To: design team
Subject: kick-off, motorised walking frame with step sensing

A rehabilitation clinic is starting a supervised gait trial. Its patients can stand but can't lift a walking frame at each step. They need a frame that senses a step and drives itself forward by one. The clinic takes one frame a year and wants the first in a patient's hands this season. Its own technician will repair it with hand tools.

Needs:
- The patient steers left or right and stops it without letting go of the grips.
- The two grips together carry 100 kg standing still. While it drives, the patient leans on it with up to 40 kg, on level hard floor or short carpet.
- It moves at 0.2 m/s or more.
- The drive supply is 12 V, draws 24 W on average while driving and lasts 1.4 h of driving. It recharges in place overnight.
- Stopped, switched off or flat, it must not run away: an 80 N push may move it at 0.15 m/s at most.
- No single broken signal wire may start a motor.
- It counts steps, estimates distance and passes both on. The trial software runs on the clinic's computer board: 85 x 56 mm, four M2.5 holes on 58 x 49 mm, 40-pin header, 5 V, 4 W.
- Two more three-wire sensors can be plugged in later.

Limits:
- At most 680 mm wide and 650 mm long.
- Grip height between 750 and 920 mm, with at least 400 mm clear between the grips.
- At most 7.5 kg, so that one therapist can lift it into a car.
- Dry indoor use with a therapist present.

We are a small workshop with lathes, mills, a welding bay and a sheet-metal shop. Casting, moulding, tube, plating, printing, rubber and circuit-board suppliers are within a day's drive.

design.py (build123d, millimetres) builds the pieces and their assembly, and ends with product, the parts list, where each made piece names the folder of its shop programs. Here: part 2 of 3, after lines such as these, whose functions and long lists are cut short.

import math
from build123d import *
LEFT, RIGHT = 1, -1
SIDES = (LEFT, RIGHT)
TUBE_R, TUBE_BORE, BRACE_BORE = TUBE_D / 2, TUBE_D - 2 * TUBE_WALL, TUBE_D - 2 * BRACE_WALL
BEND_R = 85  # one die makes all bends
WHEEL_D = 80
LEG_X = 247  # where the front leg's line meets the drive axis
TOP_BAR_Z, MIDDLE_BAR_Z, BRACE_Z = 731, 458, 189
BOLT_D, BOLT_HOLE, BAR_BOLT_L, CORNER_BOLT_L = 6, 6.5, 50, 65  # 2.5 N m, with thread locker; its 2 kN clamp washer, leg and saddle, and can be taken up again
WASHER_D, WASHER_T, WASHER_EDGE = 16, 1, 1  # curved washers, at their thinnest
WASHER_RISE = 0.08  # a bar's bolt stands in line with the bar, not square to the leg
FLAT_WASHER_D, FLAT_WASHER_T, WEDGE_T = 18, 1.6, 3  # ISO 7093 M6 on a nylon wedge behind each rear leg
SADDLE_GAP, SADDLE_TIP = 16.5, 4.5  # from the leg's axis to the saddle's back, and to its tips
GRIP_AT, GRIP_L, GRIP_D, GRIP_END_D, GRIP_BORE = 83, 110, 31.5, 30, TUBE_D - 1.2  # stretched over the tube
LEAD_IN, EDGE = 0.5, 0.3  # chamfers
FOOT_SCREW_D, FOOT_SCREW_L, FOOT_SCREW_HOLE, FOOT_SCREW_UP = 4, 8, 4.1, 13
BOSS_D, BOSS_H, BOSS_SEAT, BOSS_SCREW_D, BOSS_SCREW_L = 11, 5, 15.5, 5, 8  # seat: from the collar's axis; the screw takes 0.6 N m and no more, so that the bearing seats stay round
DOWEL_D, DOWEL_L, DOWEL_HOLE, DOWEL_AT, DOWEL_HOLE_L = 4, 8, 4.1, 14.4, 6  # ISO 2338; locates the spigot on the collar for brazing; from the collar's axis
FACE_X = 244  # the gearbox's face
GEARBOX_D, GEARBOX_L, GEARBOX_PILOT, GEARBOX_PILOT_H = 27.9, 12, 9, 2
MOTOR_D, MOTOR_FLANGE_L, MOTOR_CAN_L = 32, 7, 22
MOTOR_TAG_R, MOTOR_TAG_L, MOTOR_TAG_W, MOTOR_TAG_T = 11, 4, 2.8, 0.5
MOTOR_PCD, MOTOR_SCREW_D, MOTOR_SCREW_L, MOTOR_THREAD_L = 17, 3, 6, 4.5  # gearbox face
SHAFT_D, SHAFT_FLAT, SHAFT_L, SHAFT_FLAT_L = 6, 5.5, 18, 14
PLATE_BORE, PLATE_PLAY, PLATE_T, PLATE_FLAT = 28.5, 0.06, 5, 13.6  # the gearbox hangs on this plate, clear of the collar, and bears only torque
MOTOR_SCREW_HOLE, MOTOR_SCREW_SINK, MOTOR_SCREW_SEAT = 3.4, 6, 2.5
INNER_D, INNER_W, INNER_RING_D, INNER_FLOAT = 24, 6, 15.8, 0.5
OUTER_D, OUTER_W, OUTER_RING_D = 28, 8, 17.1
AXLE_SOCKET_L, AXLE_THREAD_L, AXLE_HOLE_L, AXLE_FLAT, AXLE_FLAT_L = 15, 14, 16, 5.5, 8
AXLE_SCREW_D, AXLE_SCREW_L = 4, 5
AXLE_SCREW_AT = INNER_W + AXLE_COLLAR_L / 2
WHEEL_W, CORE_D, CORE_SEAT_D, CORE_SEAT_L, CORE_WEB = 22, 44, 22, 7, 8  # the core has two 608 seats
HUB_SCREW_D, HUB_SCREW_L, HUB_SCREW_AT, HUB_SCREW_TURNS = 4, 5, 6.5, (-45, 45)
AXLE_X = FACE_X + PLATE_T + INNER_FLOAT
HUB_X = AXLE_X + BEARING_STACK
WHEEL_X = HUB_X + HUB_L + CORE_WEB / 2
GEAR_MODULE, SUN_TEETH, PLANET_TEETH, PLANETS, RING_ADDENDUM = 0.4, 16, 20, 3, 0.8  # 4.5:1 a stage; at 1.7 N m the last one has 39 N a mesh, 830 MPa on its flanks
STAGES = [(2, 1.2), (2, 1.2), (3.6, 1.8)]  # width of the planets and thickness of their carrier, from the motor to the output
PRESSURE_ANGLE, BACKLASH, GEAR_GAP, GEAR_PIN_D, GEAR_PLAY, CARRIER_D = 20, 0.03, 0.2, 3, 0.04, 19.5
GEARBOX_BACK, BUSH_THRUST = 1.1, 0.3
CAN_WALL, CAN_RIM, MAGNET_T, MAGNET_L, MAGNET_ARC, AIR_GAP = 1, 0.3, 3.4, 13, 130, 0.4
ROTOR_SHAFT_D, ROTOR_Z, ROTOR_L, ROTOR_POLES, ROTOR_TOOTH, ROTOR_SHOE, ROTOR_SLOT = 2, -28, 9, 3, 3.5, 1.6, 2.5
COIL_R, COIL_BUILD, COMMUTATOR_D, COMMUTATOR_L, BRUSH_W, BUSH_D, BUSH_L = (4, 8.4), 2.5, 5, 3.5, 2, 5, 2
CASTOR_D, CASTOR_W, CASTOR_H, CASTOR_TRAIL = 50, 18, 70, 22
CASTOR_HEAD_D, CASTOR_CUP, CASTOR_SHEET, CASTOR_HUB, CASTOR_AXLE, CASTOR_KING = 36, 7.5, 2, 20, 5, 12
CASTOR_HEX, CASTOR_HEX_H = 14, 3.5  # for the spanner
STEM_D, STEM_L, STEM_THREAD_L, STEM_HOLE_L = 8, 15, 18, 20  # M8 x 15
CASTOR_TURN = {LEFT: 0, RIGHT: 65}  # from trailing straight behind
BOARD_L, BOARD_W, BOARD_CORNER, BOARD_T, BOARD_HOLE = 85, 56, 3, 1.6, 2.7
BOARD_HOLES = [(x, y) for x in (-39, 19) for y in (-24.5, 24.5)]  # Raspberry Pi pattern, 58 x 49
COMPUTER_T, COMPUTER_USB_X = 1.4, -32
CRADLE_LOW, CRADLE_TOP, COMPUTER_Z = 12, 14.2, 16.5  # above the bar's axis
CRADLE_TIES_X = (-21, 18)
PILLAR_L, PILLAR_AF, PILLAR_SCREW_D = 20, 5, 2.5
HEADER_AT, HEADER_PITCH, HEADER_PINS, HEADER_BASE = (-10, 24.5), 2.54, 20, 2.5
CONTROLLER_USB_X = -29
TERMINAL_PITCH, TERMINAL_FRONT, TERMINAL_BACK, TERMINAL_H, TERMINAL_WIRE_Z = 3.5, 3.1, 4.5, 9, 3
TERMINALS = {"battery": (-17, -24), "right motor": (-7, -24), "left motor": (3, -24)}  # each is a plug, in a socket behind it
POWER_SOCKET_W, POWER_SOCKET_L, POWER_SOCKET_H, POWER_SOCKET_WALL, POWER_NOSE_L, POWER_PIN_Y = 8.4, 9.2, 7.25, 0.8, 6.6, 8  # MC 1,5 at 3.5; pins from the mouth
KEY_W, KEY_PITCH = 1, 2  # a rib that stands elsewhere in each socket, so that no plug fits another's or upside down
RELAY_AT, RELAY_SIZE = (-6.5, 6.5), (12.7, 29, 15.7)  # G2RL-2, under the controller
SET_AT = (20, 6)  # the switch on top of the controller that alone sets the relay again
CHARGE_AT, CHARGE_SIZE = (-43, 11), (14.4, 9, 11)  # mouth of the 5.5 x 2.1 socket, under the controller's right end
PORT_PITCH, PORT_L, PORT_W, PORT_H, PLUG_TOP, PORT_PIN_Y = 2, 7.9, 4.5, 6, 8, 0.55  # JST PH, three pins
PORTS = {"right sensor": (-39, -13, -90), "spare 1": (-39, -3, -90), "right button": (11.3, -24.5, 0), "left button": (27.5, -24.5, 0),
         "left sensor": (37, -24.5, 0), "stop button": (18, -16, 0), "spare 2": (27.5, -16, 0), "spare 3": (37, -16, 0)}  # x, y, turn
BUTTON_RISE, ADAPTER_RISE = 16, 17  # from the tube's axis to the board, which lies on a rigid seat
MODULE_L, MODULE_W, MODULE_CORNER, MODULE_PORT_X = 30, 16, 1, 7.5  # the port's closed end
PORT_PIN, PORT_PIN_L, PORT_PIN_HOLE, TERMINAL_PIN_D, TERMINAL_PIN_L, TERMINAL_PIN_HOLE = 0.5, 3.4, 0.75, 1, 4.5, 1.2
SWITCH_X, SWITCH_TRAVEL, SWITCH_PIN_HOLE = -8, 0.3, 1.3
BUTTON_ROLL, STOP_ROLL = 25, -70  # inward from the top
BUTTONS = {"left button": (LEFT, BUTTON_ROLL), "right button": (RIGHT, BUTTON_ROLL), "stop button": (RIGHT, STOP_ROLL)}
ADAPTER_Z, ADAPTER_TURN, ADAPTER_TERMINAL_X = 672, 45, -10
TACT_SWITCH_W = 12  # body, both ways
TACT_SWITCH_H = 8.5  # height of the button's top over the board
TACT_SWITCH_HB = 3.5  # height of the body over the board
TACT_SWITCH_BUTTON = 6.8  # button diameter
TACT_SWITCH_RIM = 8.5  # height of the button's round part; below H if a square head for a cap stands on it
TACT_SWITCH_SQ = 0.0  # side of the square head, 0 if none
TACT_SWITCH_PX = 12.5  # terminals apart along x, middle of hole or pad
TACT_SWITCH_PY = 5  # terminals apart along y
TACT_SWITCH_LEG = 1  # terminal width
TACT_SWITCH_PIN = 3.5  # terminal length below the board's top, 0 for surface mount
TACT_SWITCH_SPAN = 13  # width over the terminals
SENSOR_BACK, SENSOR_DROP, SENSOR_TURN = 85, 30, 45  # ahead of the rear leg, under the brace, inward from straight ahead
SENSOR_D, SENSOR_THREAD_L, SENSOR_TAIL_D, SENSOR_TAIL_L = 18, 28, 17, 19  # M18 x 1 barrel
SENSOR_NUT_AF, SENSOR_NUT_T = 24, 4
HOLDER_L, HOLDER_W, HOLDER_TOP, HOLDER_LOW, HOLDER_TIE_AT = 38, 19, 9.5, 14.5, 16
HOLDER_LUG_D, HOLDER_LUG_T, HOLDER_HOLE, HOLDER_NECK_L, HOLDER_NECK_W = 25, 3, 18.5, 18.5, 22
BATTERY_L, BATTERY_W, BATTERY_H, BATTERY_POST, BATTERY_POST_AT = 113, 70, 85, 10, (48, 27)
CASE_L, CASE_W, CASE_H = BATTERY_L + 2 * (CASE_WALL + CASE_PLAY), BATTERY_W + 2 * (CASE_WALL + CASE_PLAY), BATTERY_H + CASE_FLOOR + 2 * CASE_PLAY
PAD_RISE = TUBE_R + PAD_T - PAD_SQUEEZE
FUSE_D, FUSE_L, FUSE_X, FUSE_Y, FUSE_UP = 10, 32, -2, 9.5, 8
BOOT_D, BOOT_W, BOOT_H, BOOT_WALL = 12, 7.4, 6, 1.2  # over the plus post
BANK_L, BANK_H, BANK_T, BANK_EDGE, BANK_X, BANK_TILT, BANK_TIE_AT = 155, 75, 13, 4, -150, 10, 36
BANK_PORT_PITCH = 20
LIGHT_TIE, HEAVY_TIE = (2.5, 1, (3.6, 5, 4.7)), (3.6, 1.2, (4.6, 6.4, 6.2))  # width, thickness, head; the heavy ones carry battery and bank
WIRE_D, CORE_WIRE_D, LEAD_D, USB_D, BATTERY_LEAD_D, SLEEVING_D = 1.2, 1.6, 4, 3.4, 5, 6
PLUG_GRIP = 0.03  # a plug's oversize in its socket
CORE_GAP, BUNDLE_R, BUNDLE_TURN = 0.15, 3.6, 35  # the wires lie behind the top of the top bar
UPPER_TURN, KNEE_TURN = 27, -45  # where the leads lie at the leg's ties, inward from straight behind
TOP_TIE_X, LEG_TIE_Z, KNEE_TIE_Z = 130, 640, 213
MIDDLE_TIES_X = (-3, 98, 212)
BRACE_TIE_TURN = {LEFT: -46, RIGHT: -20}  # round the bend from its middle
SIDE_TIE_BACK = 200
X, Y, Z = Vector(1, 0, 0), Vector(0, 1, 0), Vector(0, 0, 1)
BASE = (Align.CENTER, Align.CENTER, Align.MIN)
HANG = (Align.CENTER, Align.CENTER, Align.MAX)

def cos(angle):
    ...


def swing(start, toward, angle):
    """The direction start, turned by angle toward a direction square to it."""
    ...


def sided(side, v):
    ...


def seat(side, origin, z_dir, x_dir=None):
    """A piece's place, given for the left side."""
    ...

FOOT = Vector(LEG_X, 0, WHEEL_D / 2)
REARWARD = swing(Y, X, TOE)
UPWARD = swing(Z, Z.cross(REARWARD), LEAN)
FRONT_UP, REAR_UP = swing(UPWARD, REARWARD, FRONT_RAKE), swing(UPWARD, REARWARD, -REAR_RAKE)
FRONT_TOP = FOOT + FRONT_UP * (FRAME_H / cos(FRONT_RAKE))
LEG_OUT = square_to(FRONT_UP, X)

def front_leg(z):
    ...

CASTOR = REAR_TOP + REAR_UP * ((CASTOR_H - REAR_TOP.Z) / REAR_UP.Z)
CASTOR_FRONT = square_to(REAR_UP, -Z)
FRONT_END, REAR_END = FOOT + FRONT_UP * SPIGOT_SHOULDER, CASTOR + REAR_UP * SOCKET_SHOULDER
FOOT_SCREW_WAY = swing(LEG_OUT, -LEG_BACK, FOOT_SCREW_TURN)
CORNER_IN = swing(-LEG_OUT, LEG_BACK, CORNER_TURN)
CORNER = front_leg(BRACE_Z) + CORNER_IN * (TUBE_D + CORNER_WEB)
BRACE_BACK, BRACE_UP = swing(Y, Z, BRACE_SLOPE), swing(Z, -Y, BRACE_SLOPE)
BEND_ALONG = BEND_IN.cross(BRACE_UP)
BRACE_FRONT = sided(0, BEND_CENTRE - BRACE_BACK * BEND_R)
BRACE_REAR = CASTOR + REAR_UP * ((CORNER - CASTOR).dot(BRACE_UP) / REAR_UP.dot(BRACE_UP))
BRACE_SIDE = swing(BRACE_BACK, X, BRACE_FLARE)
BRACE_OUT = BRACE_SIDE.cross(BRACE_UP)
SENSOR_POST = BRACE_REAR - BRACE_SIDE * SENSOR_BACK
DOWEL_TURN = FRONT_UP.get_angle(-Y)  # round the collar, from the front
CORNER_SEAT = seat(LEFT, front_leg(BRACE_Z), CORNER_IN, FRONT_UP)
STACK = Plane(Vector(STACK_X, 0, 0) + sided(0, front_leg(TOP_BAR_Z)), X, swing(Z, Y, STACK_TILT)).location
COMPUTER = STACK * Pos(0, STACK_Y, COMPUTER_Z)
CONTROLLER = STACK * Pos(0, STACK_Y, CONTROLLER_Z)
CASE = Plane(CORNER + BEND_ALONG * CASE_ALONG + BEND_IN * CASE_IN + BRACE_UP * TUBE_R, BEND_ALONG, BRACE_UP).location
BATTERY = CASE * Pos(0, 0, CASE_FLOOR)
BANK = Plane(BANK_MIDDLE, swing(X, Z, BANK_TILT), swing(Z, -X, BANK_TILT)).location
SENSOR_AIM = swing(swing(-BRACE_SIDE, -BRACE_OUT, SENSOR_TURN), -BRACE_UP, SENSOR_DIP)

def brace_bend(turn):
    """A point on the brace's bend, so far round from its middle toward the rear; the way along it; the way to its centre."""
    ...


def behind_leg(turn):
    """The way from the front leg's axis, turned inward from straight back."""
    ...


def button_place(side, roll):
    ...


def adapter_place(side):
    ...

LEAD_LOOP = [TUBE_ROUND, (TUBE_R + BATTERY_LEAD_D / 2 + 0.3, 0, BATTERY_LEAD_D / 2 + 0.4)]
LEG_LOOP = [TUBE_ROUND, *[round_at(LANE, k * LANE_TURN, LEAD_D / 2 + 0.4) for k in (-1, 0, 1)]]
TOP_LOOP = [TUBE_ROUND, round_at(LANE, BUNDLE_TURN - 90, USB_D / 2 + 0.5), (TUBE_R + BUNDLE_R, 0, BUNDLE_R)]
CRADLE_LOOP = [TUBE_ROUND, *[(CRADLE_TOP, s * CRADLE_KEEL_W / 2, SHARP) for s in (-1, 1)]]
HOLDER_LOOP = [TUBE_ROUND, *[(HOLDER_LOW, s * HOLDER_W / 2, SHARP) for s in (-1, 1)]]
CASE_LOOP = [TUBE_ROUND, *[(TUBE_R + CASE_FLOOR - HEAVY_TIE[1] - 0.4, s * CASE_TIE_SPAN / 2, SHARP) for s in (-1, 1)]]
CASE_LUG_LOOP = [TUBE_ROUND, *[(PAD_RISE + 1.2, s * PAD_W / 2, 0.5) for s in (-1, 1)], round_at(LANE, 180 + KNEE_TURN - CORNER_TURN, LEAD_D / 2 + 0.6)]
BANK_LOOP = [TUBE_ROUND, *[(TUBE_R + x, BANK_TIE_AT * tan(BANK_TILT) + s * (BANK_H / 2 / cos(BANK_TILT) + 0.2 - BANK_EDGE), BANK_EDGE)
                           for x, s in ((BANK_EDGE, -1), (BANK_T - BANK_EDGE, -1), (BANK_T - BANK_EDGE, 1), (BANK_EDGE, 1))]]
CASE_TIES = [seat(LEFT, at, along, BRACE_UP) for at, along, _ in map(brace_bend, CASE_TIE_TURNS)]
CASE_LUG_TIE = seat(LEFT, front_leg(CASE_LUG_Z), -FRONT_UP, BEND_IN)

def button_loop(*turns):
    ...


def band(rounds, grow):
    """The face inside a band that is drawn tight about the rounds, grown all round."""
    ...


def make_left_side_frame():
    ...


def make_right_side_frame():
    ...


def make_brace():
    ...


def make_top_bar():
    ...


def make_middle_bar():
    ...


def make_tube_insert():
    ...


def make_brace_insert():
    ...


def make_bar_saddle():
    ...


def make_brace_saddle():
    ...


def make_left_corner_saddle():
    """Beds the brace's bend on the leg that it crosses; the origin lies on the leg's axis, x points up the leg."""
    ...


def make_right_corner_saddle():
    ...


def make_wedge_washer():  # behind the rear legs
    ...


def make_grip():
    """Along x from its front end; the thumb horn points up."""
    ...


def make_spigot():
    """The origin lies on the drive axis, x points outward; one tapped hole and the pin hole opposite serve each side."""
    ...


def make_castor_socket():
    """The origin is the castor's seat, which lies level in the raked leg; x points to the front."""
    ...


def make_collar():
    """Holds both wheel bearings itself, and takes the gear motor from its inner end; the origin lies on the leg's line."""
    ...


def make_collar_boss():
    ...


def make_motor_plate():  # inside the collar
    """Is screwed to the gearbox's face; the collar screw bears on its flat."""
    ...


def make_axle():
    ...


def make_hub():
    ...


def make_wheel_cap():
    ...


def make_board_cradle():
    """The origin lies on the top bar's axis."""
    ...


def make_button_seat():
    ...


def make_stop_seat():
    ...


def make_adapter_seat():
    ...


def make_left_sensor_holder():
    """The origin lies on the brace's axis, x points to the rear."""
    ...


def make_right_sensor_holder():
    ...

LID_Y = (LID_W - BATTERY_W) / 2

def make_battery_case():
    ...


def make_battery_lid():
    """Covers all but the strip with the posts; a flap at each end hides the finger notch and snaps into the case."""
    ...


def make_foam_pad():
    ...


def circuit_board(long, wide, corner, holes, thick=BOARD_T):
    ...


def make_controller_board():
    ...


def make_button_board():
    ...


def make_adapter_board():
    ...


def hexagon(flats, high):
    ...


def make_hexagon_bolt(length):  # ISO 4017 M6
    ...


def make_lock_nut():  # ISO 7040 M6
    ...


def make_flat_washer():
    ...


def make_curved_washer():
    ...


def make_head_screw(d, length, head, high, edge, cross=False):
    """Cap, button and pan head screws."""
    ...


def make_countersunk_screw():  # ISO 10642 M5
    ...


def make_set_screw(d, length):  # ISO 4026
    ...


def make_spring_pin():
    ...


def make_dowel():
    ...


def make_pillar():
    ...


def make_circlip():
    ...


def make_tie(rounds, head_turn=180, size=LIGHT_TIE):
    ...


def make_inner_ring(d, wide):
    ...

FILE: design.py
def make_outer_ring(d, wide, inner_d):
    with BuildPart() as ring:
        Cylinder(d / 2, wide, align=BASE)
        chamfer(ring.edges().filter_by(GeomType.CIRCLE), EDGE)
        Hole(inner_d / 2 + 0.1)
        with Locations((0, 0, 0), (0, 0, wide)):
            Cylinder(0.43 * d, 0.6, mode=Mode.SUBTRACT)  # the shields lie back
    return ring.part


MOTOR_FRONT = -GEARBOX_L - MOTOR_FLANGE_L
MOTOR_END = MOTOR_FRONT - MOTOR_CAN_L
CAN_R = MOTOR_D / 2 - CAN_WALL
COMMUTATOR_Z = ROTOR_Z - ROTOR_L / 2 - COIL_BUILD - COMMUTATOR_L / 2
RING_TEETH, CARRIER_R = SUN_TEETH + 2 * PLANET_TEETH, GEAR_MODULE * (SUN_TEETH + PLANET_TEETH) / 2
STAGE_RATIO, PLANET_RATIO = 1 + RING_TEETH / SUN_TEETH, -RING_TEETH / PLANET_TEETH  # turns of a sun, and of a planet on its pin, to one of their carrier
STAGE_Z = [MOTOR_FRONT + GEARBOX_BACK + GEAR_GAP + sum(wide + thick + 2 * GEAR_GAP for wide, thick in STAGES[:k]) for k in range(len(STAGES))]


def teeth(count, addendum=1, dedendum=1.25, backlash=BACKLASH, turn=0):
    """The face of an involute gear, with a tooth so far round from the x axis."""
    pitch = GEAR_MODULE * count / 2
    base, root, tip = pitch * cos(PRESSURE_ANGLE), pitch - GEAR_MODULE * dedendum, pitch + GEAR_MODULE * addendum

    def involute(r):
        pressure = math.acos(min(1, base / r))
        return math.tan(pressure) - pressure

    def flank(r, tooth, side):
        half = (GEAR_MODULE * math.pi / 2 - backlash) / (2 * pitch) + involute(pitch) - involute(r)
        return swing(X, Y, turn + 360 * tooth / count + side * math.degrees(half)) * r

    with BuildSketch() as face:
        with BuildLine():
            for k in range(count):
                for side in (-1, 1):
                    ThreePointArc(*[flank(r, k, side) for r in (root, pitch, tip)])
                Line(flank(tip, k, -1), flank(tip, k, 1))
                Line(flank(root, k, 1), flank(root, k + 1, -1))
        make_face()
    return face.sketch


def sun_of(stage):
    return Pos(0, 0, STAGE_Z[stage] - GEAR_GAP * (stage > 0)) * teeth(SUN_TEETH, turn=180 / SUN_TEETH)


def make_planet(stage):
    with BuildPart() as planet:
        extrude(teeth(PLANET_TEETH), amount=STAGES[stage][0], dir=Z)
        Hole((GEAR_PIN_D + GEAR_PLAY) / 2)
    return planet.part


def carrier_plate(stage):
    wide, thick = STAGES[stage]
    with BuildPart() as plate:
        with Locations((0, 0, STAGE_Z[stage] + wide + GEAR_GAP)):
            Cylinder(CARRIER_D / 2, thick, align=BASE)
            with PolarLocations(CARRIER_R, PLANETS):
                Cylinder(GEAR_PIN_D / 2, wide + GEAR_GAP, align=HANG)
    return plate.part


def make_carrier(stage):
    """The carrier of one stage with the sun of the next."""
    with BuildPart() as carrier:
        add(carrier_plate(stage))
        extrude(sun_of(stage + 1), amount=GEAR_GAP + STAGES[stage + 1][0], dir=Z)
    return carrier.part


def make_gearbox():
    floor = MOTOR_FRONT + GEARBOX_BACK
    with BuildPart() as box:
        Cylinder(GEARBOX_D / 2, GEARBOX_L, align=HANG)
        with Locations((0, 0, -GEARBOX_L)):
            Cylinder(MOTOR_D / 2, MOTOR_FLANGE_L, align=HANG)
        chamfer([box.edges().sort_by(Axis.Z)[k] for k in (0, -1)], EDGE)
        Hole(BUSH_D / 2)
        extrude(Pos(0, 0, floor) * teeth(RING_TEETH, 1.25, RING_ADDENDUM, -BACKLASH), amount=-MOTOR_THREAD_L - floor, dir=Z, mode=Mode.SUBTRACT)
        with PolarLocations(MOTOR_PCD / 2, 2, 90):
            Hole(MOTOR_SCREW_D / 2, MOTOR_THREAD_L)
        Hole((GEARBOX_PILOT - GEAR_PLAY) / 2, MOTOR_THREAD_L)
    return box.part


def make_bush(d, bore_d, length):  # sintered bronze
    with BuildPart() as bush:
        Cylinder(d / 2, length, align=HANG)
        Hole((bore_d + GEAR_PLAY) / 2)
    return bush.part


def make_motor_can():
    with BuildPart() as can:
        with Locations((0, 0, MOTOR_END)):
            Cylinder(MOTOR_D / 2, MOTOR_CAN_L, align=BASE)
            fillet(can.edges().filter_by(GeomType.CIRCLE), 0.8)
            Hole(BUSH_D / 2)
        with Locations((0, 0, MOTOR_END + CAN_RIM)):
            Cylinder(CAN_R, MOTOR_CAN_L - CAN_RIM - CAN_WALL, align=BASE, mode=Mode.SUBTRACT)
            Cylinder(CAN_R - CAN_RIM, CAN_RIM, align=HANG, mode=Mode.SUBTRACT)  # the rim is crimped over the end cap
    return can.part


def make_end_cap():
    with BuildPart() as cap:
        with Locations((0, 0, MOTOR_END + CAN_RIM)):
            Cylinder(CAN_R, BUSH_L, align=BASE)
            Cylinder(BUSH_D / 2 + 2, BUSH_L, align=HANG)
            Cylinder(BUSH_D / 2, 2 * BUSH_L, align=BASE, mode=Mode.SUBTRACT)
            with PolarLocations(MOTOR_TAG_R, 2):
                Box(MOTOR_TAG_T, MOTOR_TAG_W, MOTOR_CAN_L, mode=Mode.SUBTRACT)
    return cap.part


def make_motor_tag():
    with BuildPart() as tag:
        with Locations((MOTOR_TAG_R, 0, MOTOR_END - MOTOR_TAG_L)):
            Box(MOTOR_TAG_T, MOTOR_TAG_W, COMMUTATOR_Z + BRUSH_W / 2 - MOTOR_END + MOTOR_TAG_L, align=BASE)
    return tag.part


def make_magnet():
    with BuildPart() as magnet:
        with BuildSketch(Plane.XZ):
            with Locations((CAN_R - MAGNET_T / 2, ROTOR_Z)):
                Rectangle(MAGNET_T, MAGNET_L)
        revolve(axis=Axis.Z, revolution_arc=MAGNET_ARC)
    return magnet.part


def make_brush():
    with BuildPart() as brush:
        with Locations((0, 0, COMMUTATOR_Z)):
            Box(MOTOR_TAG_R - MOTOR_TAG_T / 2, BRUSH_W, BRUSH_W, align=(Align.MIN, Align.CENTER, Align.CENTER))
            Hole(COMMUTATOR_D / 2)
    return brush.part


def make_armature():
    outer = CAN_R - MAGNET_T - AIR_GAP
    with BuildPart() as armature:
        with BuildSketch(Plane.XY.offset(ROTOR_Z)):
            Circle(outer)
            Circle(outer - ROTOR_SHOE, mode=Mode.SUBTRACT)
            with PolarLocations(outer, ROTOR_POLES, 180):
                Rectangle(3 * ROTOR_SHOE, ROTOR_SLOT, mode=Mode.SUBTRACT)
            with PolarLocations(0, ROTOR_POLES):
                Rectangle(outer - ROTOR_SHOE / 2, ROTOR_TOOTH, align=(Align.MIN, Align.CENTER))
            Circle(COIL_R[0] - 0.5)
        extrude(amount=ROTOR_L / 2, both=True)
        with Locations((0, 0, STAGE_Z[0])):
            Cylinder(ROTOR_SHAFT_D / 2, STAGE_Z[0] - MOTOR_END - 2 * CAN_RIM, align=HANG)
        extrude(sun_of(0), amount=STAGES[0][0], dir=Z)
    return armature.part


def make_winding():  # three coils and their commutator
    with BuildPart() as winding:
        with BuildSketch(*[Plane(swing(X, Y, 360 * k / ROTOR_POLES) * COIL_R[0] + Z * ROTOR_Z, Z, swing(X, Y, 360 * k / ROTOR_POLES)) for k in range(ROTOR_POLES)]):
            RectangleRounded(ROTOR_L + 2 * COIL_BUILD, ROTOR_TOOTH + 2 * COIL_BUILD, COIL_BUILD)
            Rectangle(ROTOR_L, ROTOR_TOOTH, mode=Mode.SUBTRACT)
        extrude(amount=COIL_R[1] - COIL_R[0])
        with Locations((0, 0, COMMUTATOR_Z)):
            Cylinder(COMMUTATOR_D / 2, COMMUTATOR_L)
        with Locations((0, 0, COMMUTATOR_Z + COMMUTATOR_L / 2)):
            Cylinder(COIL_R[0] + 1, 0.6)  # risers
            Hole(ROTOR_SHAFT_D / 2)
    return winding.part


def make_motor_shaft():  # with the last carrier
    root = STAGE_Z[-1] + STAGES[-1][0] + GEAR_GAP
    with BuildPart() as shaft:
        with Locations((0, 0, root)):
            Cylinder(SHAFT_D / 2 - 0.01, SHAFT_L - root, align=BASE)
        chamfer(shaft.edges().sort_by(Axis.Z)[-1], EDGE)
        with Locations((SHAFT_FLAT, 0, SHAFT_L)):
            Box(SHAFT_D, SHAFT_D, SHAFT_FLAT_L, align=HANG, mode=Mode.SUBTRACT)
        add(carrier_plate(-1))
    return shaft.part


def make_wheel_core():
    with BuildPart() as core:
        Cylinder(CORE_D / 2, WHEEL_W - 1)
        chamfer(core.edges().filter_by(GeomType.CIRCLE), 0.5)
        with Locations((0, 0, -WHEEL_W / 2), (0, 0, WHEEL_W / 2)):
            Cylinder(CORE_D / 2 - 2.5, WHEEL_W - 6, mode=Mode.SUBTRACT)  # dished to a web
        with PolarLocations(16.5, 6):
            Hole(2.5)
        Cylinder(CORE_SEAT_D / 2 + 2, WHEEL_W - 4)
        with Locations((0, 0, -WHEEL_W / 2), (0, 0, WHEEL_W / 2)):
            Cylinder(CORE_SEAT_D / 2, 2 * CORE_SEAT_L, mode=Mode.SUBTRACT)
        Hole(7.5)
    return core.part


def make_tyre():
    with BuildPart() as tyre:
        with BuildSketch(Plane.XZ):
            with BuildLine():
                shoulder = WHEEL_D / 2 - 13
                Polyline((shoulder, -WHEEL_W / 2), (CORE_D / 2, 1 - WHEEL_W / 2), (CORE_D / 2, WHEEL_W / 2 - 1), (shoulder, WHEEL_W / 2))
                EllipticalCenterArc((shoulder, 0), WHEEL_D / 2 - shoulder, WHEEL_W / 2, start_angle=-90, arc_size=180)
            make_face()
        revolve(axis=Axis.Z)
    return tyre.part


CASTOR_AXLE_AT = Pos(CASTOR_TRAIL, 0, CASTOR_D / 2 - CASTOR_H) * Rot(90, 0, 0)


def make_castor_head():
    with BuildPart() as head:
        with Locations((0, 0, -CASTOR_HEX_H)):
            Cylinder(CASTOR_HEAD_D / 2 - 2, CASTOR_CUP - CASTOR_HEX_H, align=HANG)
            fillet(head.edges().sort_by(Axis.Z)[-1], 3)
            add(hexagon(CASTOR_HEX, CASTOR_HEX_H))
        Cylinder(CASTOR_KING / 2, CASTOR_CUP + CASTOR_SHEET + 2.4, align=HANG)
        with Locations((0, 0, -CASTOR_CUP - CASTOR_SHEET - 0.4)):
            Cylinder(CASTOR_KING / 2 + 2.5, 2, align=HANG)  # the king pin's riveted end
        Cylinder(STEM_D / 2, STEM_L, align=BASE)
        chamfer(head.edges().sort_by(Axis.Z)[-1], 1)
    return head.part


def make_castor_fork():
    top, cheek = -CASTOR_CUP - 0.2, CASTOR_HUB / 2 + CASTOR_SHEET
    with BuildPart() as fork:
        with Locations((0, 0, top)):
            Cylinder(CASTOR_HEAD_D / 2, 7, align=HANG)  # pressed crown over the balls
        fillet(fork.edges().sort_by(Axis.Z)[-1], 1.5)
        with BuildSketch(Plane.XZ):
            add(band([(-9, top - 6, 4), (CASTOR_TRAIL, CASTOR_D / 2 - CASTOR_H, 6.5), (9, top - 6, 4)], 0))
        extrude(amount=cheek, both=True)
        with Locations((0, 0, top - CASTOR_SHEET)):
            Cylinder(CASTOR_HUB / 2, CASTOR_H, align=HANG, mode=Mode.SUBTRACT)
        with Locations((0, 0, top - 7)):
            Box(2 * CASTOR_H, CASTOR_HUB, CASTOR_H, align=HANG, mode=Mode.SUBTRACT)
        Cylinder(CASTOR_KING / 2 + 0.1, CASTOR_H, mode=Mode.SUBTRACT)
        with Locations(CASTOR_AXLE_AT):
            Cylinder(CASTOR_AXLE / 2, 2 * cheek)
            with Locations((0, 0, -cheek), (0, 0, cheek)):
                Cylinder(4, 3)  # the axle's riveted heads
    return fork.part


def make_castor_wheel():
    with BuildPart() as wheel:
        Cylinder(CASTOR_D / 2, CASTOR_W)
        fillet(wheel.edges().filter_by(GeomType.CIRCLE), 3)
        with Locations((0, 0, -CASTOR_W / 2), (0, 0, CASTOR_W / 2)):
            Cylinder(CASTOR_D / 2 - 5, 6, mode=Mode.SUBTRACT)
        Cylinder(6, CASTOR_HUB - 0.4)
        Hole(CASTOR_AXLE / 2 + 0.1)
    return wheel.part


# Bought electrics
def make_computer_board():
    return circuit_board(BOARD_L, BOARD_W, BOARD_CORNER, {BOARD_HOLE: BOARD_HOLES}, COMPUTER_T)


def make_computer_ports():
    front = -BOARD_W / 2 - 1
    with BuildPart() as ports:
        for y, long, wide, high, mouths in ((-17.75, 21, 16, 13.5, [(11.7, 8, 6)]), (1, 17, 13.2, 16, [(12.4, 5, 4), (12.4, 5, 12.5)]), (19, 17, 13.2, 16, [(12.4, 5, 4), (12.4, 5, 12.5)])):
            with Locations((BOARD_L / 2 + 2, y, COMPUTER_T)):  # Ethernet and two pairs of USB-A
                Box(long, wide, high, align=(Align.MAX, Align.CENTER, Align.MIN))
                for across, tall, z in mouths:
                    with Locations((0, 0, z)):
                        Box(20, across, tall, mode=Mode.SUBTRACT)
        for x, wide, deep, high, mouth in ((COMPUTER_USB_X, 7.6, 6, 2.6, (6.9, 10, 1.9)), (-10.5, 15, 11.5, 6.4, (14, 16, 4.6))):
            with Locations((x, front, COMPUTER_T + high / 2)):  # micro-B for power, HDMI
                Box(wide, deep, high, align=(Align.CENTER, Align.MIN, Align.CENTER))
                Box(*mouth, mode=Mode.SUBTRACT)
        with Locations((*HEADER_AT, COMPUTER_T + HEADER_BASE)), GridLocations(HEADER_PITCH, HEADER_PITCH, HEADER_PINS, 2):
            Box(0.64, 0.64, 6, align=BASE)
    return ports.part


def make_computer_parts():
    with BuildPart() as parts:
        for x, y, long, wide, high in ((*HEADER_AT, HEADER_PITCH * HEADER_PINS, 2 * HEADER_PITCH, HEADER_BASE), (-11, 3, 14, 14, 1.4), (14, 6, 9, 9, 1),
                                       (-38.5, 0, 4, 22, 5.5), (2.5, -16.5, 4, 22, 5.5), (11, -21.5, 7, 13, 6)):  # header, chips, ribbon sockets, audio jack
            with Locations((x, y, COMPUTER_T)):
                Box(long, wide, high, align=BASE)
        with Locations(Plane.XZ.offset(BOARD_W / 2) * Pos(11, COMPUTER_T + 3)):
            Cylinder(3, 4)
            Cylinder(1.8, 20, mode=Mode.SUBTRACT)
        with Locations((4 - BOARD_L / 2, 0, 0)):
            Box(13, 11, 1.3, align=HANG)  # memory card
    return parts.part


def make_header_socket():
    with BuildPart() as socket:
        Box(HEADER_PITCH * HEADER_PINS, 2 * HEADER_PITCH, PILLAR_L - HEADER_BASE, align=HANG)
        with Locations((0, 0, HEADER_BASE - PILLAR_L)), GridLocations(HEADER_PITCH, HEADER_PITCH, HEADER_PINS, 2):
            Box(0.7, 0.7, 7, align=BASE, mode=Mode.SUBTRACT)
    return socket.part


def make_port_socket():
    with BuildPart() as socket:
        Box(PORT_L, PORT_W, PORT_H, align=BASE)
        with Locations((0, 0, 1.5)):
            Box(PORT_L - 1, PORT_W - 1, PORT_H, align=BASE, mode=Mode.SUBTRACT)
        with Locations((0, PORT_W / 2, 2.5)):
            Box(3, 2, PORT_H, align=BASE, mode=Mode.SUBTRACT)  # keyway
    return socket.part


def make_side_socket():
    """Lies on its side, keyway up."""
    with BuildPart() as socket:
        add(make_port_socket())
        with GridLocations(PORT_PITCH, 0, 3, 1):
            Box(PORT_PIN, PORT_W / 2 + PORT_PIN_L, PORT_PIN, align=(Align.CENTER, Align.MAX, Align.MAX))
    return socket.part


def make_port_plug():
    with BuildPart() as plug:
        with Locations((0, 0, 1.5)):
            Box(PORT_L - 1 + PLUG_GRIP, PORT_W - 1, PORT_H - 1.5, align=BASE)
        with Locations((0, 0, PORT_H)):
            Box(PORT_L, PORT_W, PLUG_TOP - PORT_H, align=BASE)
        with Locations((0, PORT_W / 2 - 0.5, 2.7)):
            Box(2.8, 1, PORT_H - 2.7, align=BASE)  # key
        with Locations((0, 0, PLUG_TOP)), GridLocations(PORT_PITCH, 0, 3, 1):
            Hole(WIRE_D / 2 + 0.1, 2)
    return plug.part


def make_terminal_housing(poles):
    """Wires enter from -y."""
    with BuildPart() as housing:
        with BuildSketch(Plane.YZ):
            Polygon((-TERMINAL_FRONT, 0), (TERMINAL_BACK, 0), (TERMINAL_BACK, 5.5), (2.2, TERMINAL_H), (-2.2, TERMINAL_H), (-TERMINAL_FRONT, 5.5), align=None)
        extrude(amount=poles * TERMINAL_PITCH / 2 + 0.2, both=True)
        with Locations((0, 0, TERMINAL_WIRE_Z)), GridLocations(TERMINAL_PITCH, 0, poles, 1):
            Box(2.8, TERMINAL_FRONT + 1.5, 3.6, align=(Align.CENTER, Align.MAX, Align.CENTER), mode=Mode.SUBTRACT)
            Box(2.8, 3, 3.6, mode=Mode.SUBTRACT)
            Cylinder(1.4, TERMINAL_H, align=BASE, mode=Mode.SUBTRACT)
    return housing.part


def make_terminal_clamps(poles):
    with BuildPart() as clamps:
        with Locations((0, 0, TERMINAL_WIRE_Z)), GridLocations(TERMINAL_PITCH, 0, poles, 1):
            Box(2.8, 3, 3.6)
            Cylinder(1.3, 5, align=BASE)
            Box(2, 4, 2.2, mode=Mode.SUBTRACT)
            with Locations((0, 0, 5)):
                Box(3, 0.5, 1.2, mode=Mode.SUBTRACT)
    return clamps.part


def make_sensor_terminal():
    with BuildPart() as housing:
        add(make_terminal_housing(3))
        with GridLocations(TERMINAL_PITCH, 0, 3, 1):
            Hole(TERMINAL_PIN_D / 2)
    return housing.part


def make_sensor_clamps():
    with BuildPart() as clamps:
        add(make_terminal_clamps(3))
        with Locations((0, 0, -TERMINAL_PIN_L)), GridLocations(TERMINAL_PITCH, 0, 3, 1):
            Cylinder(TERMINAL_PIN_D / 2, TERMINAL_PIN_L + TERMINAL_WIRE_Z / 2, align=BASE)
    return clamps.part


def power_nose(name, grow, key_play):
    """What a power plug and its socket share, in the plug's frame."""
    top = POWER_SOCKET_H - POWER_SOCKET_WALL
    with BuildPart() as nose:
        with Locations((0, TERMINAL_BACK + POWER_NOSE_L, top)):
            Box(POWER_SOCKET_W - 2 * POWER_SOCKET_WALL + grow, POWER_NOSE_L + 2, top - POWER_SOCKET_WALL, align=(Align.CENTER, Align.MAX, Align.MAX))
            with Locations(((list(TERMINALS).index(name) - 1) * KEY_PITCH, 0, 0)):
                Box(KEY_W + key_play, POWER_NOSE_L, KEY_W + key_play, align=(Align.CENTER, Align.MAX, Align.MAX), mode=Mode.SUBTRACT)
    return nose.part


def make_power_plug(name):
    with BuildPart() as plug:
        add(make_terminal_housing(2))
        add(power_nose(name, PLUG_GRIP, 0.2))
    return plug.part


def make_power_socket(name):
    with BuildPart() as socket:
        with Locations((0, TERMINAL_BACK, 0)):
            Box(POWER_SOCKET_W, POWER_SOCKET_L, POWER_SOCKET_H, align=(Align.CENTER, Align.MIN, Align.MIN))
        add(power_nose(name, 0, 0), mode=Mode.SUBTRACT)
    return socket.part


def make_brake_relay():
    with BuildPart() as relay:
        Box(*RELAY_SIZE, align=HANG)
        fillet(relay.edges().filter_by(Axis.Z), 0.6)
    return relay.part


def make_charge_socket():
    """Its mouth lies on x = 0 and faces -x."""
    with BuildPart() as socket:
        Box(*CHARGE_SIZE, align=(Align.MIN, Align.CENTER, Align.MAX))
        with BuildSketch(Plane.YZ):
            with Locations((0, -6.5)):
                Circle(3.15)
                Circle(1, mode=Mode.SUBTRACT)  # the plus pin
        extrude(amount=9, mode=Mode.SUBTRACT)
    return socket.part


def make_usb_socket():
    """Mini-B; its mouth lies on y = 0 and faces -y."""
    with BuildPart() as socket:
        with Locations((0, 0, 2)):
            Box(7.7, 9, 4, align=(Align.CENTER, Align.MIN, Align.CENTER))
            Box(6.8, 13, 3, mode=Mode.SUBTRACT)
    return socket.part


def make_plug_grip(wide, high, long, tail, nose=None):
    """The moulded grip of a USB plug, from z = 0 down; its nose points up."""
    with BuildPart() as grip:
        Box(wide, high, long, align=HANG)
        fillet(grip.edges().filter_by(Axis.Z), 0.3 * high)
        with Locations((0, 0, -long)):
            Cone(0.33 * high, 0.45 * high, tail, align=HANG)
        if nose:
            Box(*nose, align=BASE)
    return grip.part


def make_plug_shell():  # USB-A
    with BuildPart() as shell:
        Box(12, 4.5, 12, align=BASE)
        with Locations((0, 1, 12)):
            Box(11.4, 1.9, 18, mode=Mode.SUBTRACT)
        with Locations((0, 2, 5.8)), GridLocations(5.6, 0, 2, 1):
            Box(2.3, 1, 2.3, mode=Mode.SUBTRACT)
    return shell.part


def make_angled_plug(nose, grip, tail):
    """Its nose points up from z = 0; the lead leaves toward -y, at tail from the nose."""
    with BuildPart() as plug:
        with Locations((0, grip[1] / 2 - tail, 0)):
            Box(*grip, align=HANG)
        fillet(plug.edges().filter_by(Axis.Y), 2)
        Box(*nose, align=BASE)
    return plug.part


def make_tact_switch_body():
    side, pin = TACT_SWITCH_W / 2, TACT_SWITCH_PX / 2
    leg = [(side - 0.3, 1), (side - 0.3, 1.3), (side + 0.7, 1.3), (side + 0.7, 0.3), (TACT_SWITCH_SPAN / 2, 0.3), (TACT_SWITCH_SPAN / 2, 0), (side + 0.4, 0), (side + 0.4, 1)]
    if TACT_SWITCH_PIN:  # kinked, so that it holds in the board until it is soldered
        leg = [(side - 0.3, 1), (side - 0.3, 1.3), (pin + 0.15, 1.3), (pin + 0.15, 0), (TACT_SWITCH_SPAN / 2, -1), (pin + 0.15, -2), (pin + 0.1, -TACT_SWITCH_PIN),
               (pin - 0.1, -TACT_SWITCH_PIN), (pin - 0.15, -2), (TACT_SWITCH_SPAN / 2 - 0.3, -1), (pin - 0.15, 0), (pin - 0.15, 1)]
    with BuildPart() as body:
        with Locations((0, 0, (TACT_SWITCH_HB - 0.4) / 2)):
            Box(TACT_SWITCH_W, TACT_SWITCH_W, TACT_SWITCH_HB - 0.4)
        with Locations((0, 0, TACT_SWITCH_HB - 0.2)):
            Box(TACT_SWITCH_W - 0.3, TACT_SWITCH_W - 0.3, 0.4)  # the steel cover
        with Locations(*[(s * 0.38 * TACT_SWITCH_W, t * 0.38 * TACT_SWITCH_W, TACT_SWITCH_HB + 0.1) for s in (-1, 1) for t in (-1, 1)]):
            Cylinder(0.07 * TACT_SWITCH_W, 0.2)  # the pegs that rivet it on
        with Locations((0, 0, TACT_SWITCH_HB)):
            Cylinder(TACT_SWITCH_BUTTON / 2 + 0.1, 2.6, mode=Mode.SUBTRACT)
        for y in (-TACT_SWITCH_PY / 2, TACT_SWITCH_PY / 2):
            with BuildSketch(Plane.XZ.offset(y)):
                with BuildLine():
                    Polyline(*leg, close=True)
                make_face()
                mirror(about=Plane.YZ)
            extrude(amount=TACT_SWITCH_LEG / 2, both=True)
    return body.part


def make_tact_switch_button():
    with BuildPart() as button:
        with Locations((0, 0, TACT_SWITCH_HB - 0.8)):
            Cylinder(TACT_SWITCH_BUTTON / 2, TACT_SWITCH_RIM - TACT_SWITCH_HB + 0.8, align=(Align.CENTER, Align.CENTER, Align.MIN))
        chamfer(button.faces().sort_by(Axis.Z)[-1].edges(), 0.15)
        if TACT_SWITCH_SQ:
            with Locations((0, 0, (TACT_SWITCH_RIM + TACT_SWITCH_H) / 2)):
                Box(TACT_SWITCH_SQ, TACT_SWITCH_SQ, TACT_SWITCH_H - TACT_SWITCH_RIM)  # a cap presses onto it
    return button.part


SENSOR_NOSE = SENSOR_THREAD_L - 8  # ahead of the holder's middle


def make_sensor_barrel():
    with BuildPart() as barrel:
        with Locations((0, 0, SENSOR_NOSE)):
            Cylinder(SENSOR_D / 2, SENSOR_THREAD_L, align=HANG)
            chamfer(barrel.edges().sort_by(Axis.Z)[-1], 0.6)
            with GridLocations(7, 0, 2, 1):
                Hole(3, 1)  # sender and receiver
    return barrel.part


def make_sensor_tail():
    with BuildPart() as tail:
        with Locations((0, 0, SENSOR_NOSE - SENSOR_THREAD_L)):
            Cylinder(SENSOR_TAIL_D / 2, SENSOR_TAIL_L, align=HANG)
        fillet(tail.edges().sort_by(Axis.Z)[0], 1.5)
    return tail.part


def make_sensor_nut():
    with BuildPart() as nut:
        add(hexagon(SENSOR_NUT_AF, SENSOR_NUT_T))
        Hole(SENSOR_D / 2)
    return nut.part


POSTS = [(s * BATTERY_POST_AT[0], BATTERY_POST_AT[1], BATTERY_H) for s in (-1, 1)]  # minus at the front, plus at the rear


def make_battery():
    with BuildPart() as battery:
        Box(BATTERY_L, BATTERY_W, BATTERY_H, align=BASE)
        fillet(battery.edges().filter_by(Axis.Z), 3)
        with Locations(*POSTS):
            Box(2 * BATTERY_POST, 2 * BATTERY_POST, BATTERY_POST, align=HANG, mode=Mode.SUBTRACT)
    return battery.part


def make_battery_post():
    with BuildPart() as post:
        Box(BATTERY_POST, BATTERY_POST, BATTERY_POST, align=HANG)
        Hole(2.5, 9)
    return post.part


RING_T, RING_REACH, RING_BARREL = 0.8, 18, 4.8


def make_ring_terminal():
    with BuildPart() as ring:
        with BuildSketch():
            Circle(4.75)
            Rectangle(9, 3.4, align=(Align.MIN, Align.CENTER))
            Circle(2.65, mode=Mode.SUBTRACT)
        extrude(amount=RING_T)
        with BuildSketch(Plane.YZ.offset(7.5)):
            with Locations((0, RING_BARREL / 2)):
                Circle(RING_BARREL / 2)
                Circle(RING_BARREL / 2 - RING_T, mode=Mode.SUBTRACT)
        extrude(amount=RING_REACH - 7.5)
    return ring.part


def make_post_boot():
    with BuildPart() as boot:
        with BuildSketch():
            Circle(BOOT_D / 2)
            Rectangle(RING_REACH, BOOT_W, align=(Align.MIN, Align.CENTER))
        extrude(amount=BOOT_H)
        with BuildSketch():
            Circle(BOOT_D / 2 - BOOT_WALL - 0.2)  # stretched over the screw's head
            Rectangle(RING_REACH, BOOT_W - 2 * BOOT_WALL, align=(Align.MIN, Align.CENTER))
        extrude(amount=BOOT_H - BOOT_WALL, mode=Mode.SUBTRACT)
    return boot.part


def make_fuse_holder():
    with BuildPart() as holder:
        Cylinder(FUSE_D / 2, FUSE_L)
        chamfer(holder.edges().filter_by(GeomType.CIRCLE), 3, 2)
        with BuildSketch(Plane.XY.offset(4)):
            Circle(FUSE_D / 2)
            Circle(FUSE_D / 2 - 0.5, mode=Mode.SUBTRACT)
        extrude(amount=0.6, mode=Mode.SUBTRACT)  # seam of its screw cap
    return holder.part

def make_power_bank():
    with BuildPart() as bank:
        Box(BANK_L, BANK_T, BANK_H)
        fillet(bank.edges().filter_by(Axis.X), BANK_EDGE)
        chamfer(bank.faces().filter_by(Axis.X).edges(), 0.8)
        with Locations(*[(-BANK_L / 2, 0, z) for z in (0, -BANK_PORT_PITCH)]):
            Box(20, 4.5, 12, mode=Mode.SUBTRACT)  # USB-A outlets
        with Locations((-BANK_L / 2, 0, BANK_PORT_PITCH)):
            Box(10, 1.9, 6.9, mode=Mode.SUBTRACT)  # micro-B inlet
    return bank.part


if __name__ == "__main__":
    def both(origin, z_dir, x_dir=None):
        return [seat(side, origin, z_dir, x_dir) for side in SIDES]

    def on_axis(x):
        return both(Vector(x, 0, FOOT.Z), X, -Y)

    def copies(piece, places, shift=Location()):
        return [place * shift * piece for place in places]

    def radial(reach, z, turn=0):
        return Plane(swing(X, Y, turn) * reach + Z * z, z_dir=swing(X, Y, turn)).location

    FLIP = Rot(180, 0, 0)
    BAR_HEIGHTS = (TOP_BAR_Z, MIDDLE_BAR_Z)
    bar_ends = [p for z in BAR_HEIGHTS for p in both(front_leg(z) - X * SADDLE_GAP, X, FRONT_UP)]
    brace_ends = both(BRACE_REAR - BRACE_SIDE * SADDLE_GAP, BRACE_SIDE, REAR_UP)
    bar_washers = [p for z in BAR_HEIGHTS for p in both(front_leg(z), LEG_OUT, FRONT_UP)]
    corners = both(front_leg(BRACE_Z), -CORNER_IN, FRONT_UP)
    corner_nuts = both(CORNER + CORNER_IN * (WASHER_D / 2) ** 2 / (2 * (BEND_R - TUBE_R)), CORNER_IN, BEND_ALONG)  # the washer bridges the inside of the bend
    bar_seats, wedge_seats = ([p * Pos(0, 0, SADDLE_GAP + TUBE_R + high) for p in ends] for ends, high in ((bar_ends, WASHER_T + WASHER_RISE), (brace_ends, WEDGE_T)))
    tube_seats = bar_seats + [p * Pos(0, 0, FLAT_WASHER_T) for p in wedge_seats]
    head_seats, nut_seats = ([p * Pos(0, 0, TUBE_R + WASHER_T) for p in places] for places in (corners, corner_nuts))
    spigots = both(FOOT, FRONT_UP, X)
    sockets = both(CASTOR, REAR_UP, CASTOR_FRONT)
    foot_screws = [p for end, up, way in ((FRONT_END, FRONT_UP, FOOT_SCREW_WAY), (REAR_END, REAR_UP, CASTOR_FRONT)) for p in both(end + up * FOOT_SCREW_UP + way * TUBE_R, way)]
    foot_pins = both(FRONT_END + FRONT_UP * FOOT_SCREW_UP - FOOT_SCREW_WAY * TUBE_R, -FOOT_SCREW_WAY, FRONT_UP)
    collars, faces, axles, hubs, wheels = (on_axis(x) for x in (LEG_X, FACE_X, AXLE_X, HUB_X, WHEEL_X))
    dowels = [p * radial(DOWEL_AT, 0, -side * DOWEL_TURN) for side, p in zip(SIDES, collars)]
    shafts, keyed_axles = ([p * Rot(0, 0, 180) for p in places] for places in (faces, axles))  # the shaft's flat and its set screw face the key hole
    poles = [p * Rot(0, 0, turn) for p in faces for turn in (0, 180)]
    planets = [[p * Rot(0, 0, 360 * k / PLANETS) * Pos(CARRIER_R, 0, z) * Rot(0, 0, PLANET_RATIO * 360 * k / PLANETS) for p in shafts for k in range(PLANETS)] for z in STAGE_Z]
    outer_bearings = [p * Pos(0, 0, -OUTER_W) for p in hubs]
    castors = [Pos(sided(s, CASTOR)) * Rot(0, 0, 90 + CASTOR_TURN[s]) for s in SIDES]

    pillars = [COMPUTER * Pos(x, y, COMPUTER_T) for x, y in BOARD_HOLES]
    on_controller = CONTROLLER * Pos(0, 0, BOARD_T)
    ports = {name: on_controller * Pos(x, y) * Rot(0, 0, turn) for name, (x, y, turn) in PORTS.items()}
    terminals = {name: on_controller * Pos(x, y) for name, (x, y) in TERMINALS.items()}
    modules = {**{name: button_place(*at) for name, at in BUTTONS.items()}, "left sensor": adapter_place(LEFT), "right sensor": adapter_place(RIGHT)}
    buttons, adapters = list(modules.values())[:3], list(modules.values())[3:]
    switches = {**{name: modules[name] * Pos(SWITCH_X, 0, BOARD_T) * Rot(0, 0, 90) for name in BUTTONS}, "set button": on_controller * Pos(SET_AT)}
    side_ports = {name: place * Plane((MODULE_PORT_X, 0, BOARD_T + PORT_W / 2), Y, X).location for name, place in modules.items()}
    adapter_terminals = [p * Pos(ADAPTER_TERMINAL_X, 0, BOARD_T) * Rot(0, 0, -90) for p in adapters]
    controller_usb = on_controller * Pos(CONTROLLER_USB_X, -BOARD_W / 2 - 0.5)
    mini_plug = controller_usb * Pos(0, 0, 2) * Rot(-90, 0, 0)
    micro_plug = COMPUTER * Plane((COMPUTER_USB_X, -BOARD_W / 2 - 1, COMPUTER_T + 1.3), -X, Y).location
    bank_plug = BANK * Plane((-BANK_L / 2, 0, 0), Y, X).location  # with its lead to the computer
    free_plugs = [Plane((-39, -6, 366), swing(X, Y, 55), -Z).location, Plane((-27, 12, 396), swing(X, Y, -50), -Z).location]
    holders = both(SENSOR_POST, BRACE_UP, BRACE_SIDE)
    sensors = both(SENSOR_POST - BRACE_UP * SENSOR_DROP, SENSOR_AIM, BRACE_UP)
    posts = [BATTERY * Pos(at) for at in POSTS]
    rings = [posts[0], posts[1] * Rot(0, 0, 180)]
    fuse = CASE * Plane((FUSE_X, FUSE_Y, CASE_H + FUSE_UP), z_dir=X).location

    top_axis, middle_axis = sided(0, front_leg(TOP_BAR_Z)), sided(0, front_leg(MIDDLE_BAR_Z))
    BUNDLE_WAY, UNDER_BAR = swing(Z, Y, BUNDLE_TURN), swing(Y, -Z, 30)
    top_ties = [seat(LEFT, top_axis + X * (s * TOP_TIE_X), X, BUNDLE_WAY) for s in SIDES]
    middle_ties = [seat(LEFT, middle_axis + X * x, X, UNDER_BAR) for x in MIDDLE_TIES_X]
    leg_ties = [*both(front_leg(LEG_TIE_Z), FRONT_UP, behind_leg(UPPER_TURN)), seat(RIGHT, front_leg(KNEE_TIE_Z), FRONT_UP, behind_leg(KNEE_TURN))]
    brace_ties = [seat(s, at, along, swing(-BRACE_UP, inward, 35)) for s in SIDES for at, along, inward in [brace_bend(BRACE_TIE_TURN[s])]]
    side_ties = both(BRACE_REAR - BRACE_SIDE * SIDE_TIE_BACK, BRACE_SIDE, BRACE_OUT)
    bank_ties = [seat(LEFT, middle_axis + X * (BANK_X + s * BANK_TIE_AT), X * -s, -Y) for s in SIDES]
    holder_ties = [p * Plane((x, 0, 0), -Z, X).location for p in holders for x in (-HOLDER_TIE_AT, HOLDER_TIE_AT)]
    cradle_ties = [STACK * Plane((x, 0, 0), Z, X).location for x in CRADLE_TIES_X]
    button_ties = [p * Plane((0.5, 0, -BUTTON_RISE), Z, X).location for p in buttons[:2]]

    assembly = Compound(children=[
        Pos(FOOT) * make_left_side_frame(),  # Left side frame-1
        Pos(sided(RIGHT, FOOT)) * make_right_side_frame(),  # Right side frame-1
        Pos(top_axis) * make_top_bar(),  # Top bar-1
        Pos(middle_axis) * make_middle_bar(),  # Middle bar-1
        Pos(BRACE_FRONT) * make_brace(),  # Brace-1
        *copies(make_tube_insert(), bar_ends),  # Tube insert
        *copies(make_brace_insert(), brace_ends),  # Brace insert
        *copies(make_bar_saddle(), bar_ends),  # Bar saddle
        *copies(make_brace_saddle(), brace_ends),  # Brace saddle
        CORNER_SEAT * make_left_corner_saddle(),  # Left corner saddle-1
        seat(RIGHT, front_leg(BRACE_Z), CORNER_IN, FRONT_UP) * make_right_corner_saddle(),  # Right corner saddle-1
        *copies(make_curved_washer(), bar_washers + corners + corner_nuts),  # Curved washer
        *copies(make_wedge_washer(), brace_ends, Pos(0, 0, SADDLE_GAP)),  # Wedge washer
        *copies(make_flat_washer(), wedge_seats),  # Flat washer
        *copies(make_hexagon_bolt(BAR_BOLT_L), tube_seats),  # Tube bolt
        *copies(make_hexagon_bolt(CORNER_BOLT_L), head_seats),  # Corner bolt
        *copies(make_lock_nut(), nut_seats),  # Lock nut
        *copies(make_grip(), both(FRONT_TOP + REARWARD * GRIP_AT, UPWARD, REARWARD)),  # Grip
        *copies(make_spigot(), spigots),  # Spigot
        *copies(make_castor_socket(), sockets),  # Castor socket
        *copies(make_head_screw(FOOT_SCREW_D, FOOT_SCREW_L, 8, 3.1, 1.8, cross=True), foot_screws),  # Foot screw
        *copies(make_spring_pin(), foot_pins),  # Foot pin
        *copies(make_collar(), collars),  # Collar
        *copies(make_dowel(), dowels),  # Spigot dowel
        *copies(make_collar_boss(), collars, radial(BOSS_SEAT, 0)),  # Collar boss
        *copies(make_head_screw(BOSS_SCREW_D, BOSS_SCREW_L, 8.5, 5, 0.5), collars, radial(PLATE_FLAT + BOSS_SCREW_L, 0)),  # Collar screw
        *copies(make_gearbox(), faces),  # Gearbox
        *copies(make_motor_can(), faces),  # Motor can
        *copies(make_magnet(), poles, Rot(0, 0, -MAGNET_ARC / 2)),  # Magnet
        *copies(make_end_cap(), faces),  # End cap
        *copies(make_motor_tag(), poles),  # Motor tag
        *copies(make_brush(), poles),  # Brush
        *copies(make_bush(BUSH_D, ROTOR_SHAFT_D, BUSH_L), [p * Pos(0, 0, z) for p in faces for z in (MOTOR_END + CAN_RIM + BUSH_L, MOTOR_FRONT + BUSH_L / 2)]),  # Motor bush
        *copies(make_armature(), shafts),  # Armature
        *copies(make_winding(), shafts),  # Winding
        *copies(make_planet(0), planets[0] + planets[1]),  # Planet gear
        *copies(make_planet(2), planets[2]),  # Output planet
        *copies(make_carrier(0), shafts),  # First carrier
        *copies(make_carrier(1), shafts),  # Second carrier
        *copies(make_motor_shaft(), shafts),  # Motor shaft
        *copies(make_bush(GEARBOX_PILOT - GEAR_PLAY, SHAFT_D, MOTOR_THREAD_L + GEARBOX_PILOT_H + BUSH_THRUST), faces, Pos(0, 0, GEARBOX_PILOT_H)),  # Output bush
        *copies(make_motor_plate(), faces),  # Motor plate
        *copies(make_head_screw(MOTOR_SCREW_D, MOTOR_SCREW_L, 5.7, 1.65, 1.4), [p * Pos(0, s * MOTOR_PCD / 2, MOTOR_SCREW_SEAT) for p in faces for s in (-1, 1)]),  # Motor screw
        *copies(make_axle(), keyed_axles),  # Axle
        *copies(make_inner_ring(INNER_RING_D, INNER_W), axles),  # Inner ring
        *copies(make_outer_ring(INNER_D, INNER_W, INNER_RING_D), axles),  # Outer ring
        *copies(make_inner_ring(OUTER_RING_D, OUTER_W), outer_bearings),  # Wheel inner ring
        *copies(make_outer_ring(OUTER_D, OUTER_W, OUTER_RING_D), outer_bearings),  # Wheel outer ring
        *copies(make_circlip(), hubs),  # Circlip
        *copies(make_set_screw(AXLE_SCREW_D, AXLE_SCREW_L), keyed_axles, radial(SHAFT_FLAT - SHAFT_D / 2 + AXLE_SCREW_L, AXLE_SCREW_AT)),  # Axle set screw
        *copies(make_hub(), hubs),  # Hub
        *copies(make_set_screw(HUB_SCREW_D, HUB_SCREW_L), [p * radial(AXLE_FLAT + HUB_SCREW_L, HUB_SCREW_AT, t) for p in hubs for t in HUB_SCREW_TURNS]),  # Hub set screw
        *copies(make_wheel_core(), wheels),  # Wheel core
        *copies(make_tyre(), wheels),  # Tyre
        *copies(make_wheel_cap(), wheels, Pos(0, 0, CORE_WEB / 2)),  # Wheel cap
        *copies(make_countersunk_screw(), wheels, Pos(0, 0, CORE_WEB / 2 + CORE_SEAT_L)),  # Wheel screw
        *copies(make_castor_head(), castors),  # Castor head
        *copies(make_castor_fork(), castors),  # Castor fork
        *copies(make_castor_wheel(), castors, CASTOR_AXLE_AT),  # Castor wheel
        STACK * make_board_cradle(),  # Board cradle-1
        COMPUTER * make_computer_board(),  # Computer board-1
        COMPUTER * make_computer_ports(),  # Computer ports-1
        COMPUTER * make_computer_parts(),  # Computer parts-1
        *copies(make_pillar(), pillars),  # Pillar
        *copies(make_head_screw(PILLAR_SCREW_D, 12, 5, 2.1, 1.2, cross=True), pillars, Pos(0, 0, CRADLE_LOW - COMPUTER_Z - COMPUTER_T) * FLIP),  # Cradle screw
        *copies(make_head_screw(PILLAR_SCREW_D, 6, 5, 2.1, 1.2, cross=True), pillars, Pos(0, 0, PILLAR_L + BOARD_T)),  # Board screw
        CONTROLLER * make_controller_board(),  # Controller board-1
        CONTROLLER * Pos(HEADER_AT) * make_header_socket(),  # Header socket-1
        controller_usb * make_usb_socket(),  # USB socket-1
        *copies(make_port_socket(), ports.values()),  # Port socket
        CONTROLLER * Pos(RELAY_AT) * make_brake_relay(),  # Brake relay-1
        CONTROLLER * Pos(CHARGE_AT) * make_charge_socket(),  # Charge socket-1
        terminals["battery"] * make_power_socket("battery"),  # Battery socket-1
        terminals["right motor"] * make_power_socket("right motor"),  # Right motor socket-1
        terminals["left motor"] * make_power_socket("left motor"),  # Left motor socket-1
        terminals["battery"] * make_power_plug("battery"),  # Battery terminal-1
        terminals["right motor"] * make_power_plug("right motor"),  # Right motor terminal-1
        terminals["left motor"] * make_power_plug("left motor"),  # Left motor terminal-1
        *copies(make_terminal_clamps(2), terminals.values()),  # Power clamps
        *copies(make_button_seat(), [buttons[0], buttons[1] * Rot(0, 0, 180)]),  # Button seat
        buttons[2] * Rot(0, 0, 180) * make_stop_seat(),  # Stop seat-1
        *copies(make_adapter_seat(), adapters),  # Adapter seat
        *copies(make_button_board(), buttons),  # Button board
        *copies(make_tact_switch_body(), switches.values()),  # Switch body
        *copies(make_tact_switch_button(), switches.values()),  # Switch button
        *copies(make_adapter_board(), adapters),  # Adapter board
        *copies(make_sensor_terminal(), adapter_terminals),  # Sensor terminal
        *copies(make_sensor_clamps(), adapter_terminals),  # Sensor clamps
        *copies(make_side_socket(), side_ports.values()),  # Side socket
        *copies(make_port_plug(), [*side_ports.values(), *[ports[name] for name in side_ports]]),  # Port plug
        holders[0] * make_left_sensor_holder(),  # Left sensor holder-1
        holders[1] * make_right_sensor_holder(),  # Right sensor holder-1
        *copies(make_sensor_barrel(), sensors),  # Sensor barrel
        *copies(make_sensor_tail(), sensors),  # Sensor tail
        *copies(make_sensor_nut(), [p * turn * Pos(0, 0, HOLDER_LUG_T / 2) for p in sensors for turn in (Location(), FLIP)]),  # Sensor nut
        CASE * make_battery_case(),  # Battery case-1
        CASE_LUG_TIE * Plane((PAD_RISE, 0, 0), Z, X).location * make_foam_pad(),  # Foam pad-1
        CASE * Pos(0, LID_Y, CASE_H) * make_battery_lid(),  # Battery lid-1
        BATTERY * make_battery(),  # Battery-1
        *copies(make_battery_post(), posts),  # Battery post
        *copies(make_ring_terminal(), rings),  # Ring terminal
        *copies(make_head_screw(5, 8, 9.5, 3.7, 2, cross=True), posts, Pos(0, 0, RING_T)),  # Post screw
        rings[1] * make_post_boot(),  # Post boot-1
        fuse * make_fuse_holder(),  # Fuse holder-1
        BANK * make_power_bank(),  # Power bank-1
        bank_plug * make_angled_plug((4.5 + PLUG_GRIP, 12, 10), (6.5, 18, 5), 11),  # Bank plug-1
        micro_plug * make_angled_plug((6.9, 1.9 + PLUG_GRIP, 5), (10, 16, 8), 13),  # Computer plug-1
        mini_plug * make_plug_grip(11, 8, 16, 7, (6.8, 3 + PLUG_GRIP, 6.5)),  # Controller plug-1
        *copies(make_plug_grip(16, 8, 19, 9), free_plugs),  # Free plug grip
        *copies(make_plug_shell(), free_plugs),  # Free plug shell
        *copies(make_tie(TOP_LOOP, 250), top_ties),  # Wire tie
        *copies(make_tie(LEG_LOOP, 90), leg_ties),  # Leg tie
        *copies(make_tie(LEAD_LOOP, 100), [middle_ties[1], *brace_ties]),  # Lead tie
        *copies(make_tie(LEAD_LOOP, 100), middle_ties[::2]),  # Yellow tie
        *copies(make_tie(LEAD_LOOP), side_ties),  # White tie
        *copies(make_tie(BANK_LOOP, size=HEAVY_TIE), bank_ties),  # Bank tie
        *copies(make_tie(HOLDER_LOOP), holder_ties),  # Holder tie
        *copies(make_tie(CRADLE_LOOP, 215), cradle_ties),  # Cradle tie
        button_ties[0] * make_tie(button_loop(0)),  # Left button tie-1
        button_ties[1] * make_tie(button_loop(0, BUTTON_ROLL - STOP_ROLL), 230),  # Right button tie-1
        *copies(make_tie(CASE_LOOP, size=HEAVY_TIE), CASE_TIES),  # Case tie
        CASE_LUG_TIE * make_tie(CASE_LUG_LOOP, 160, HEAVY_TIE),  # Battery tie-1
    ])
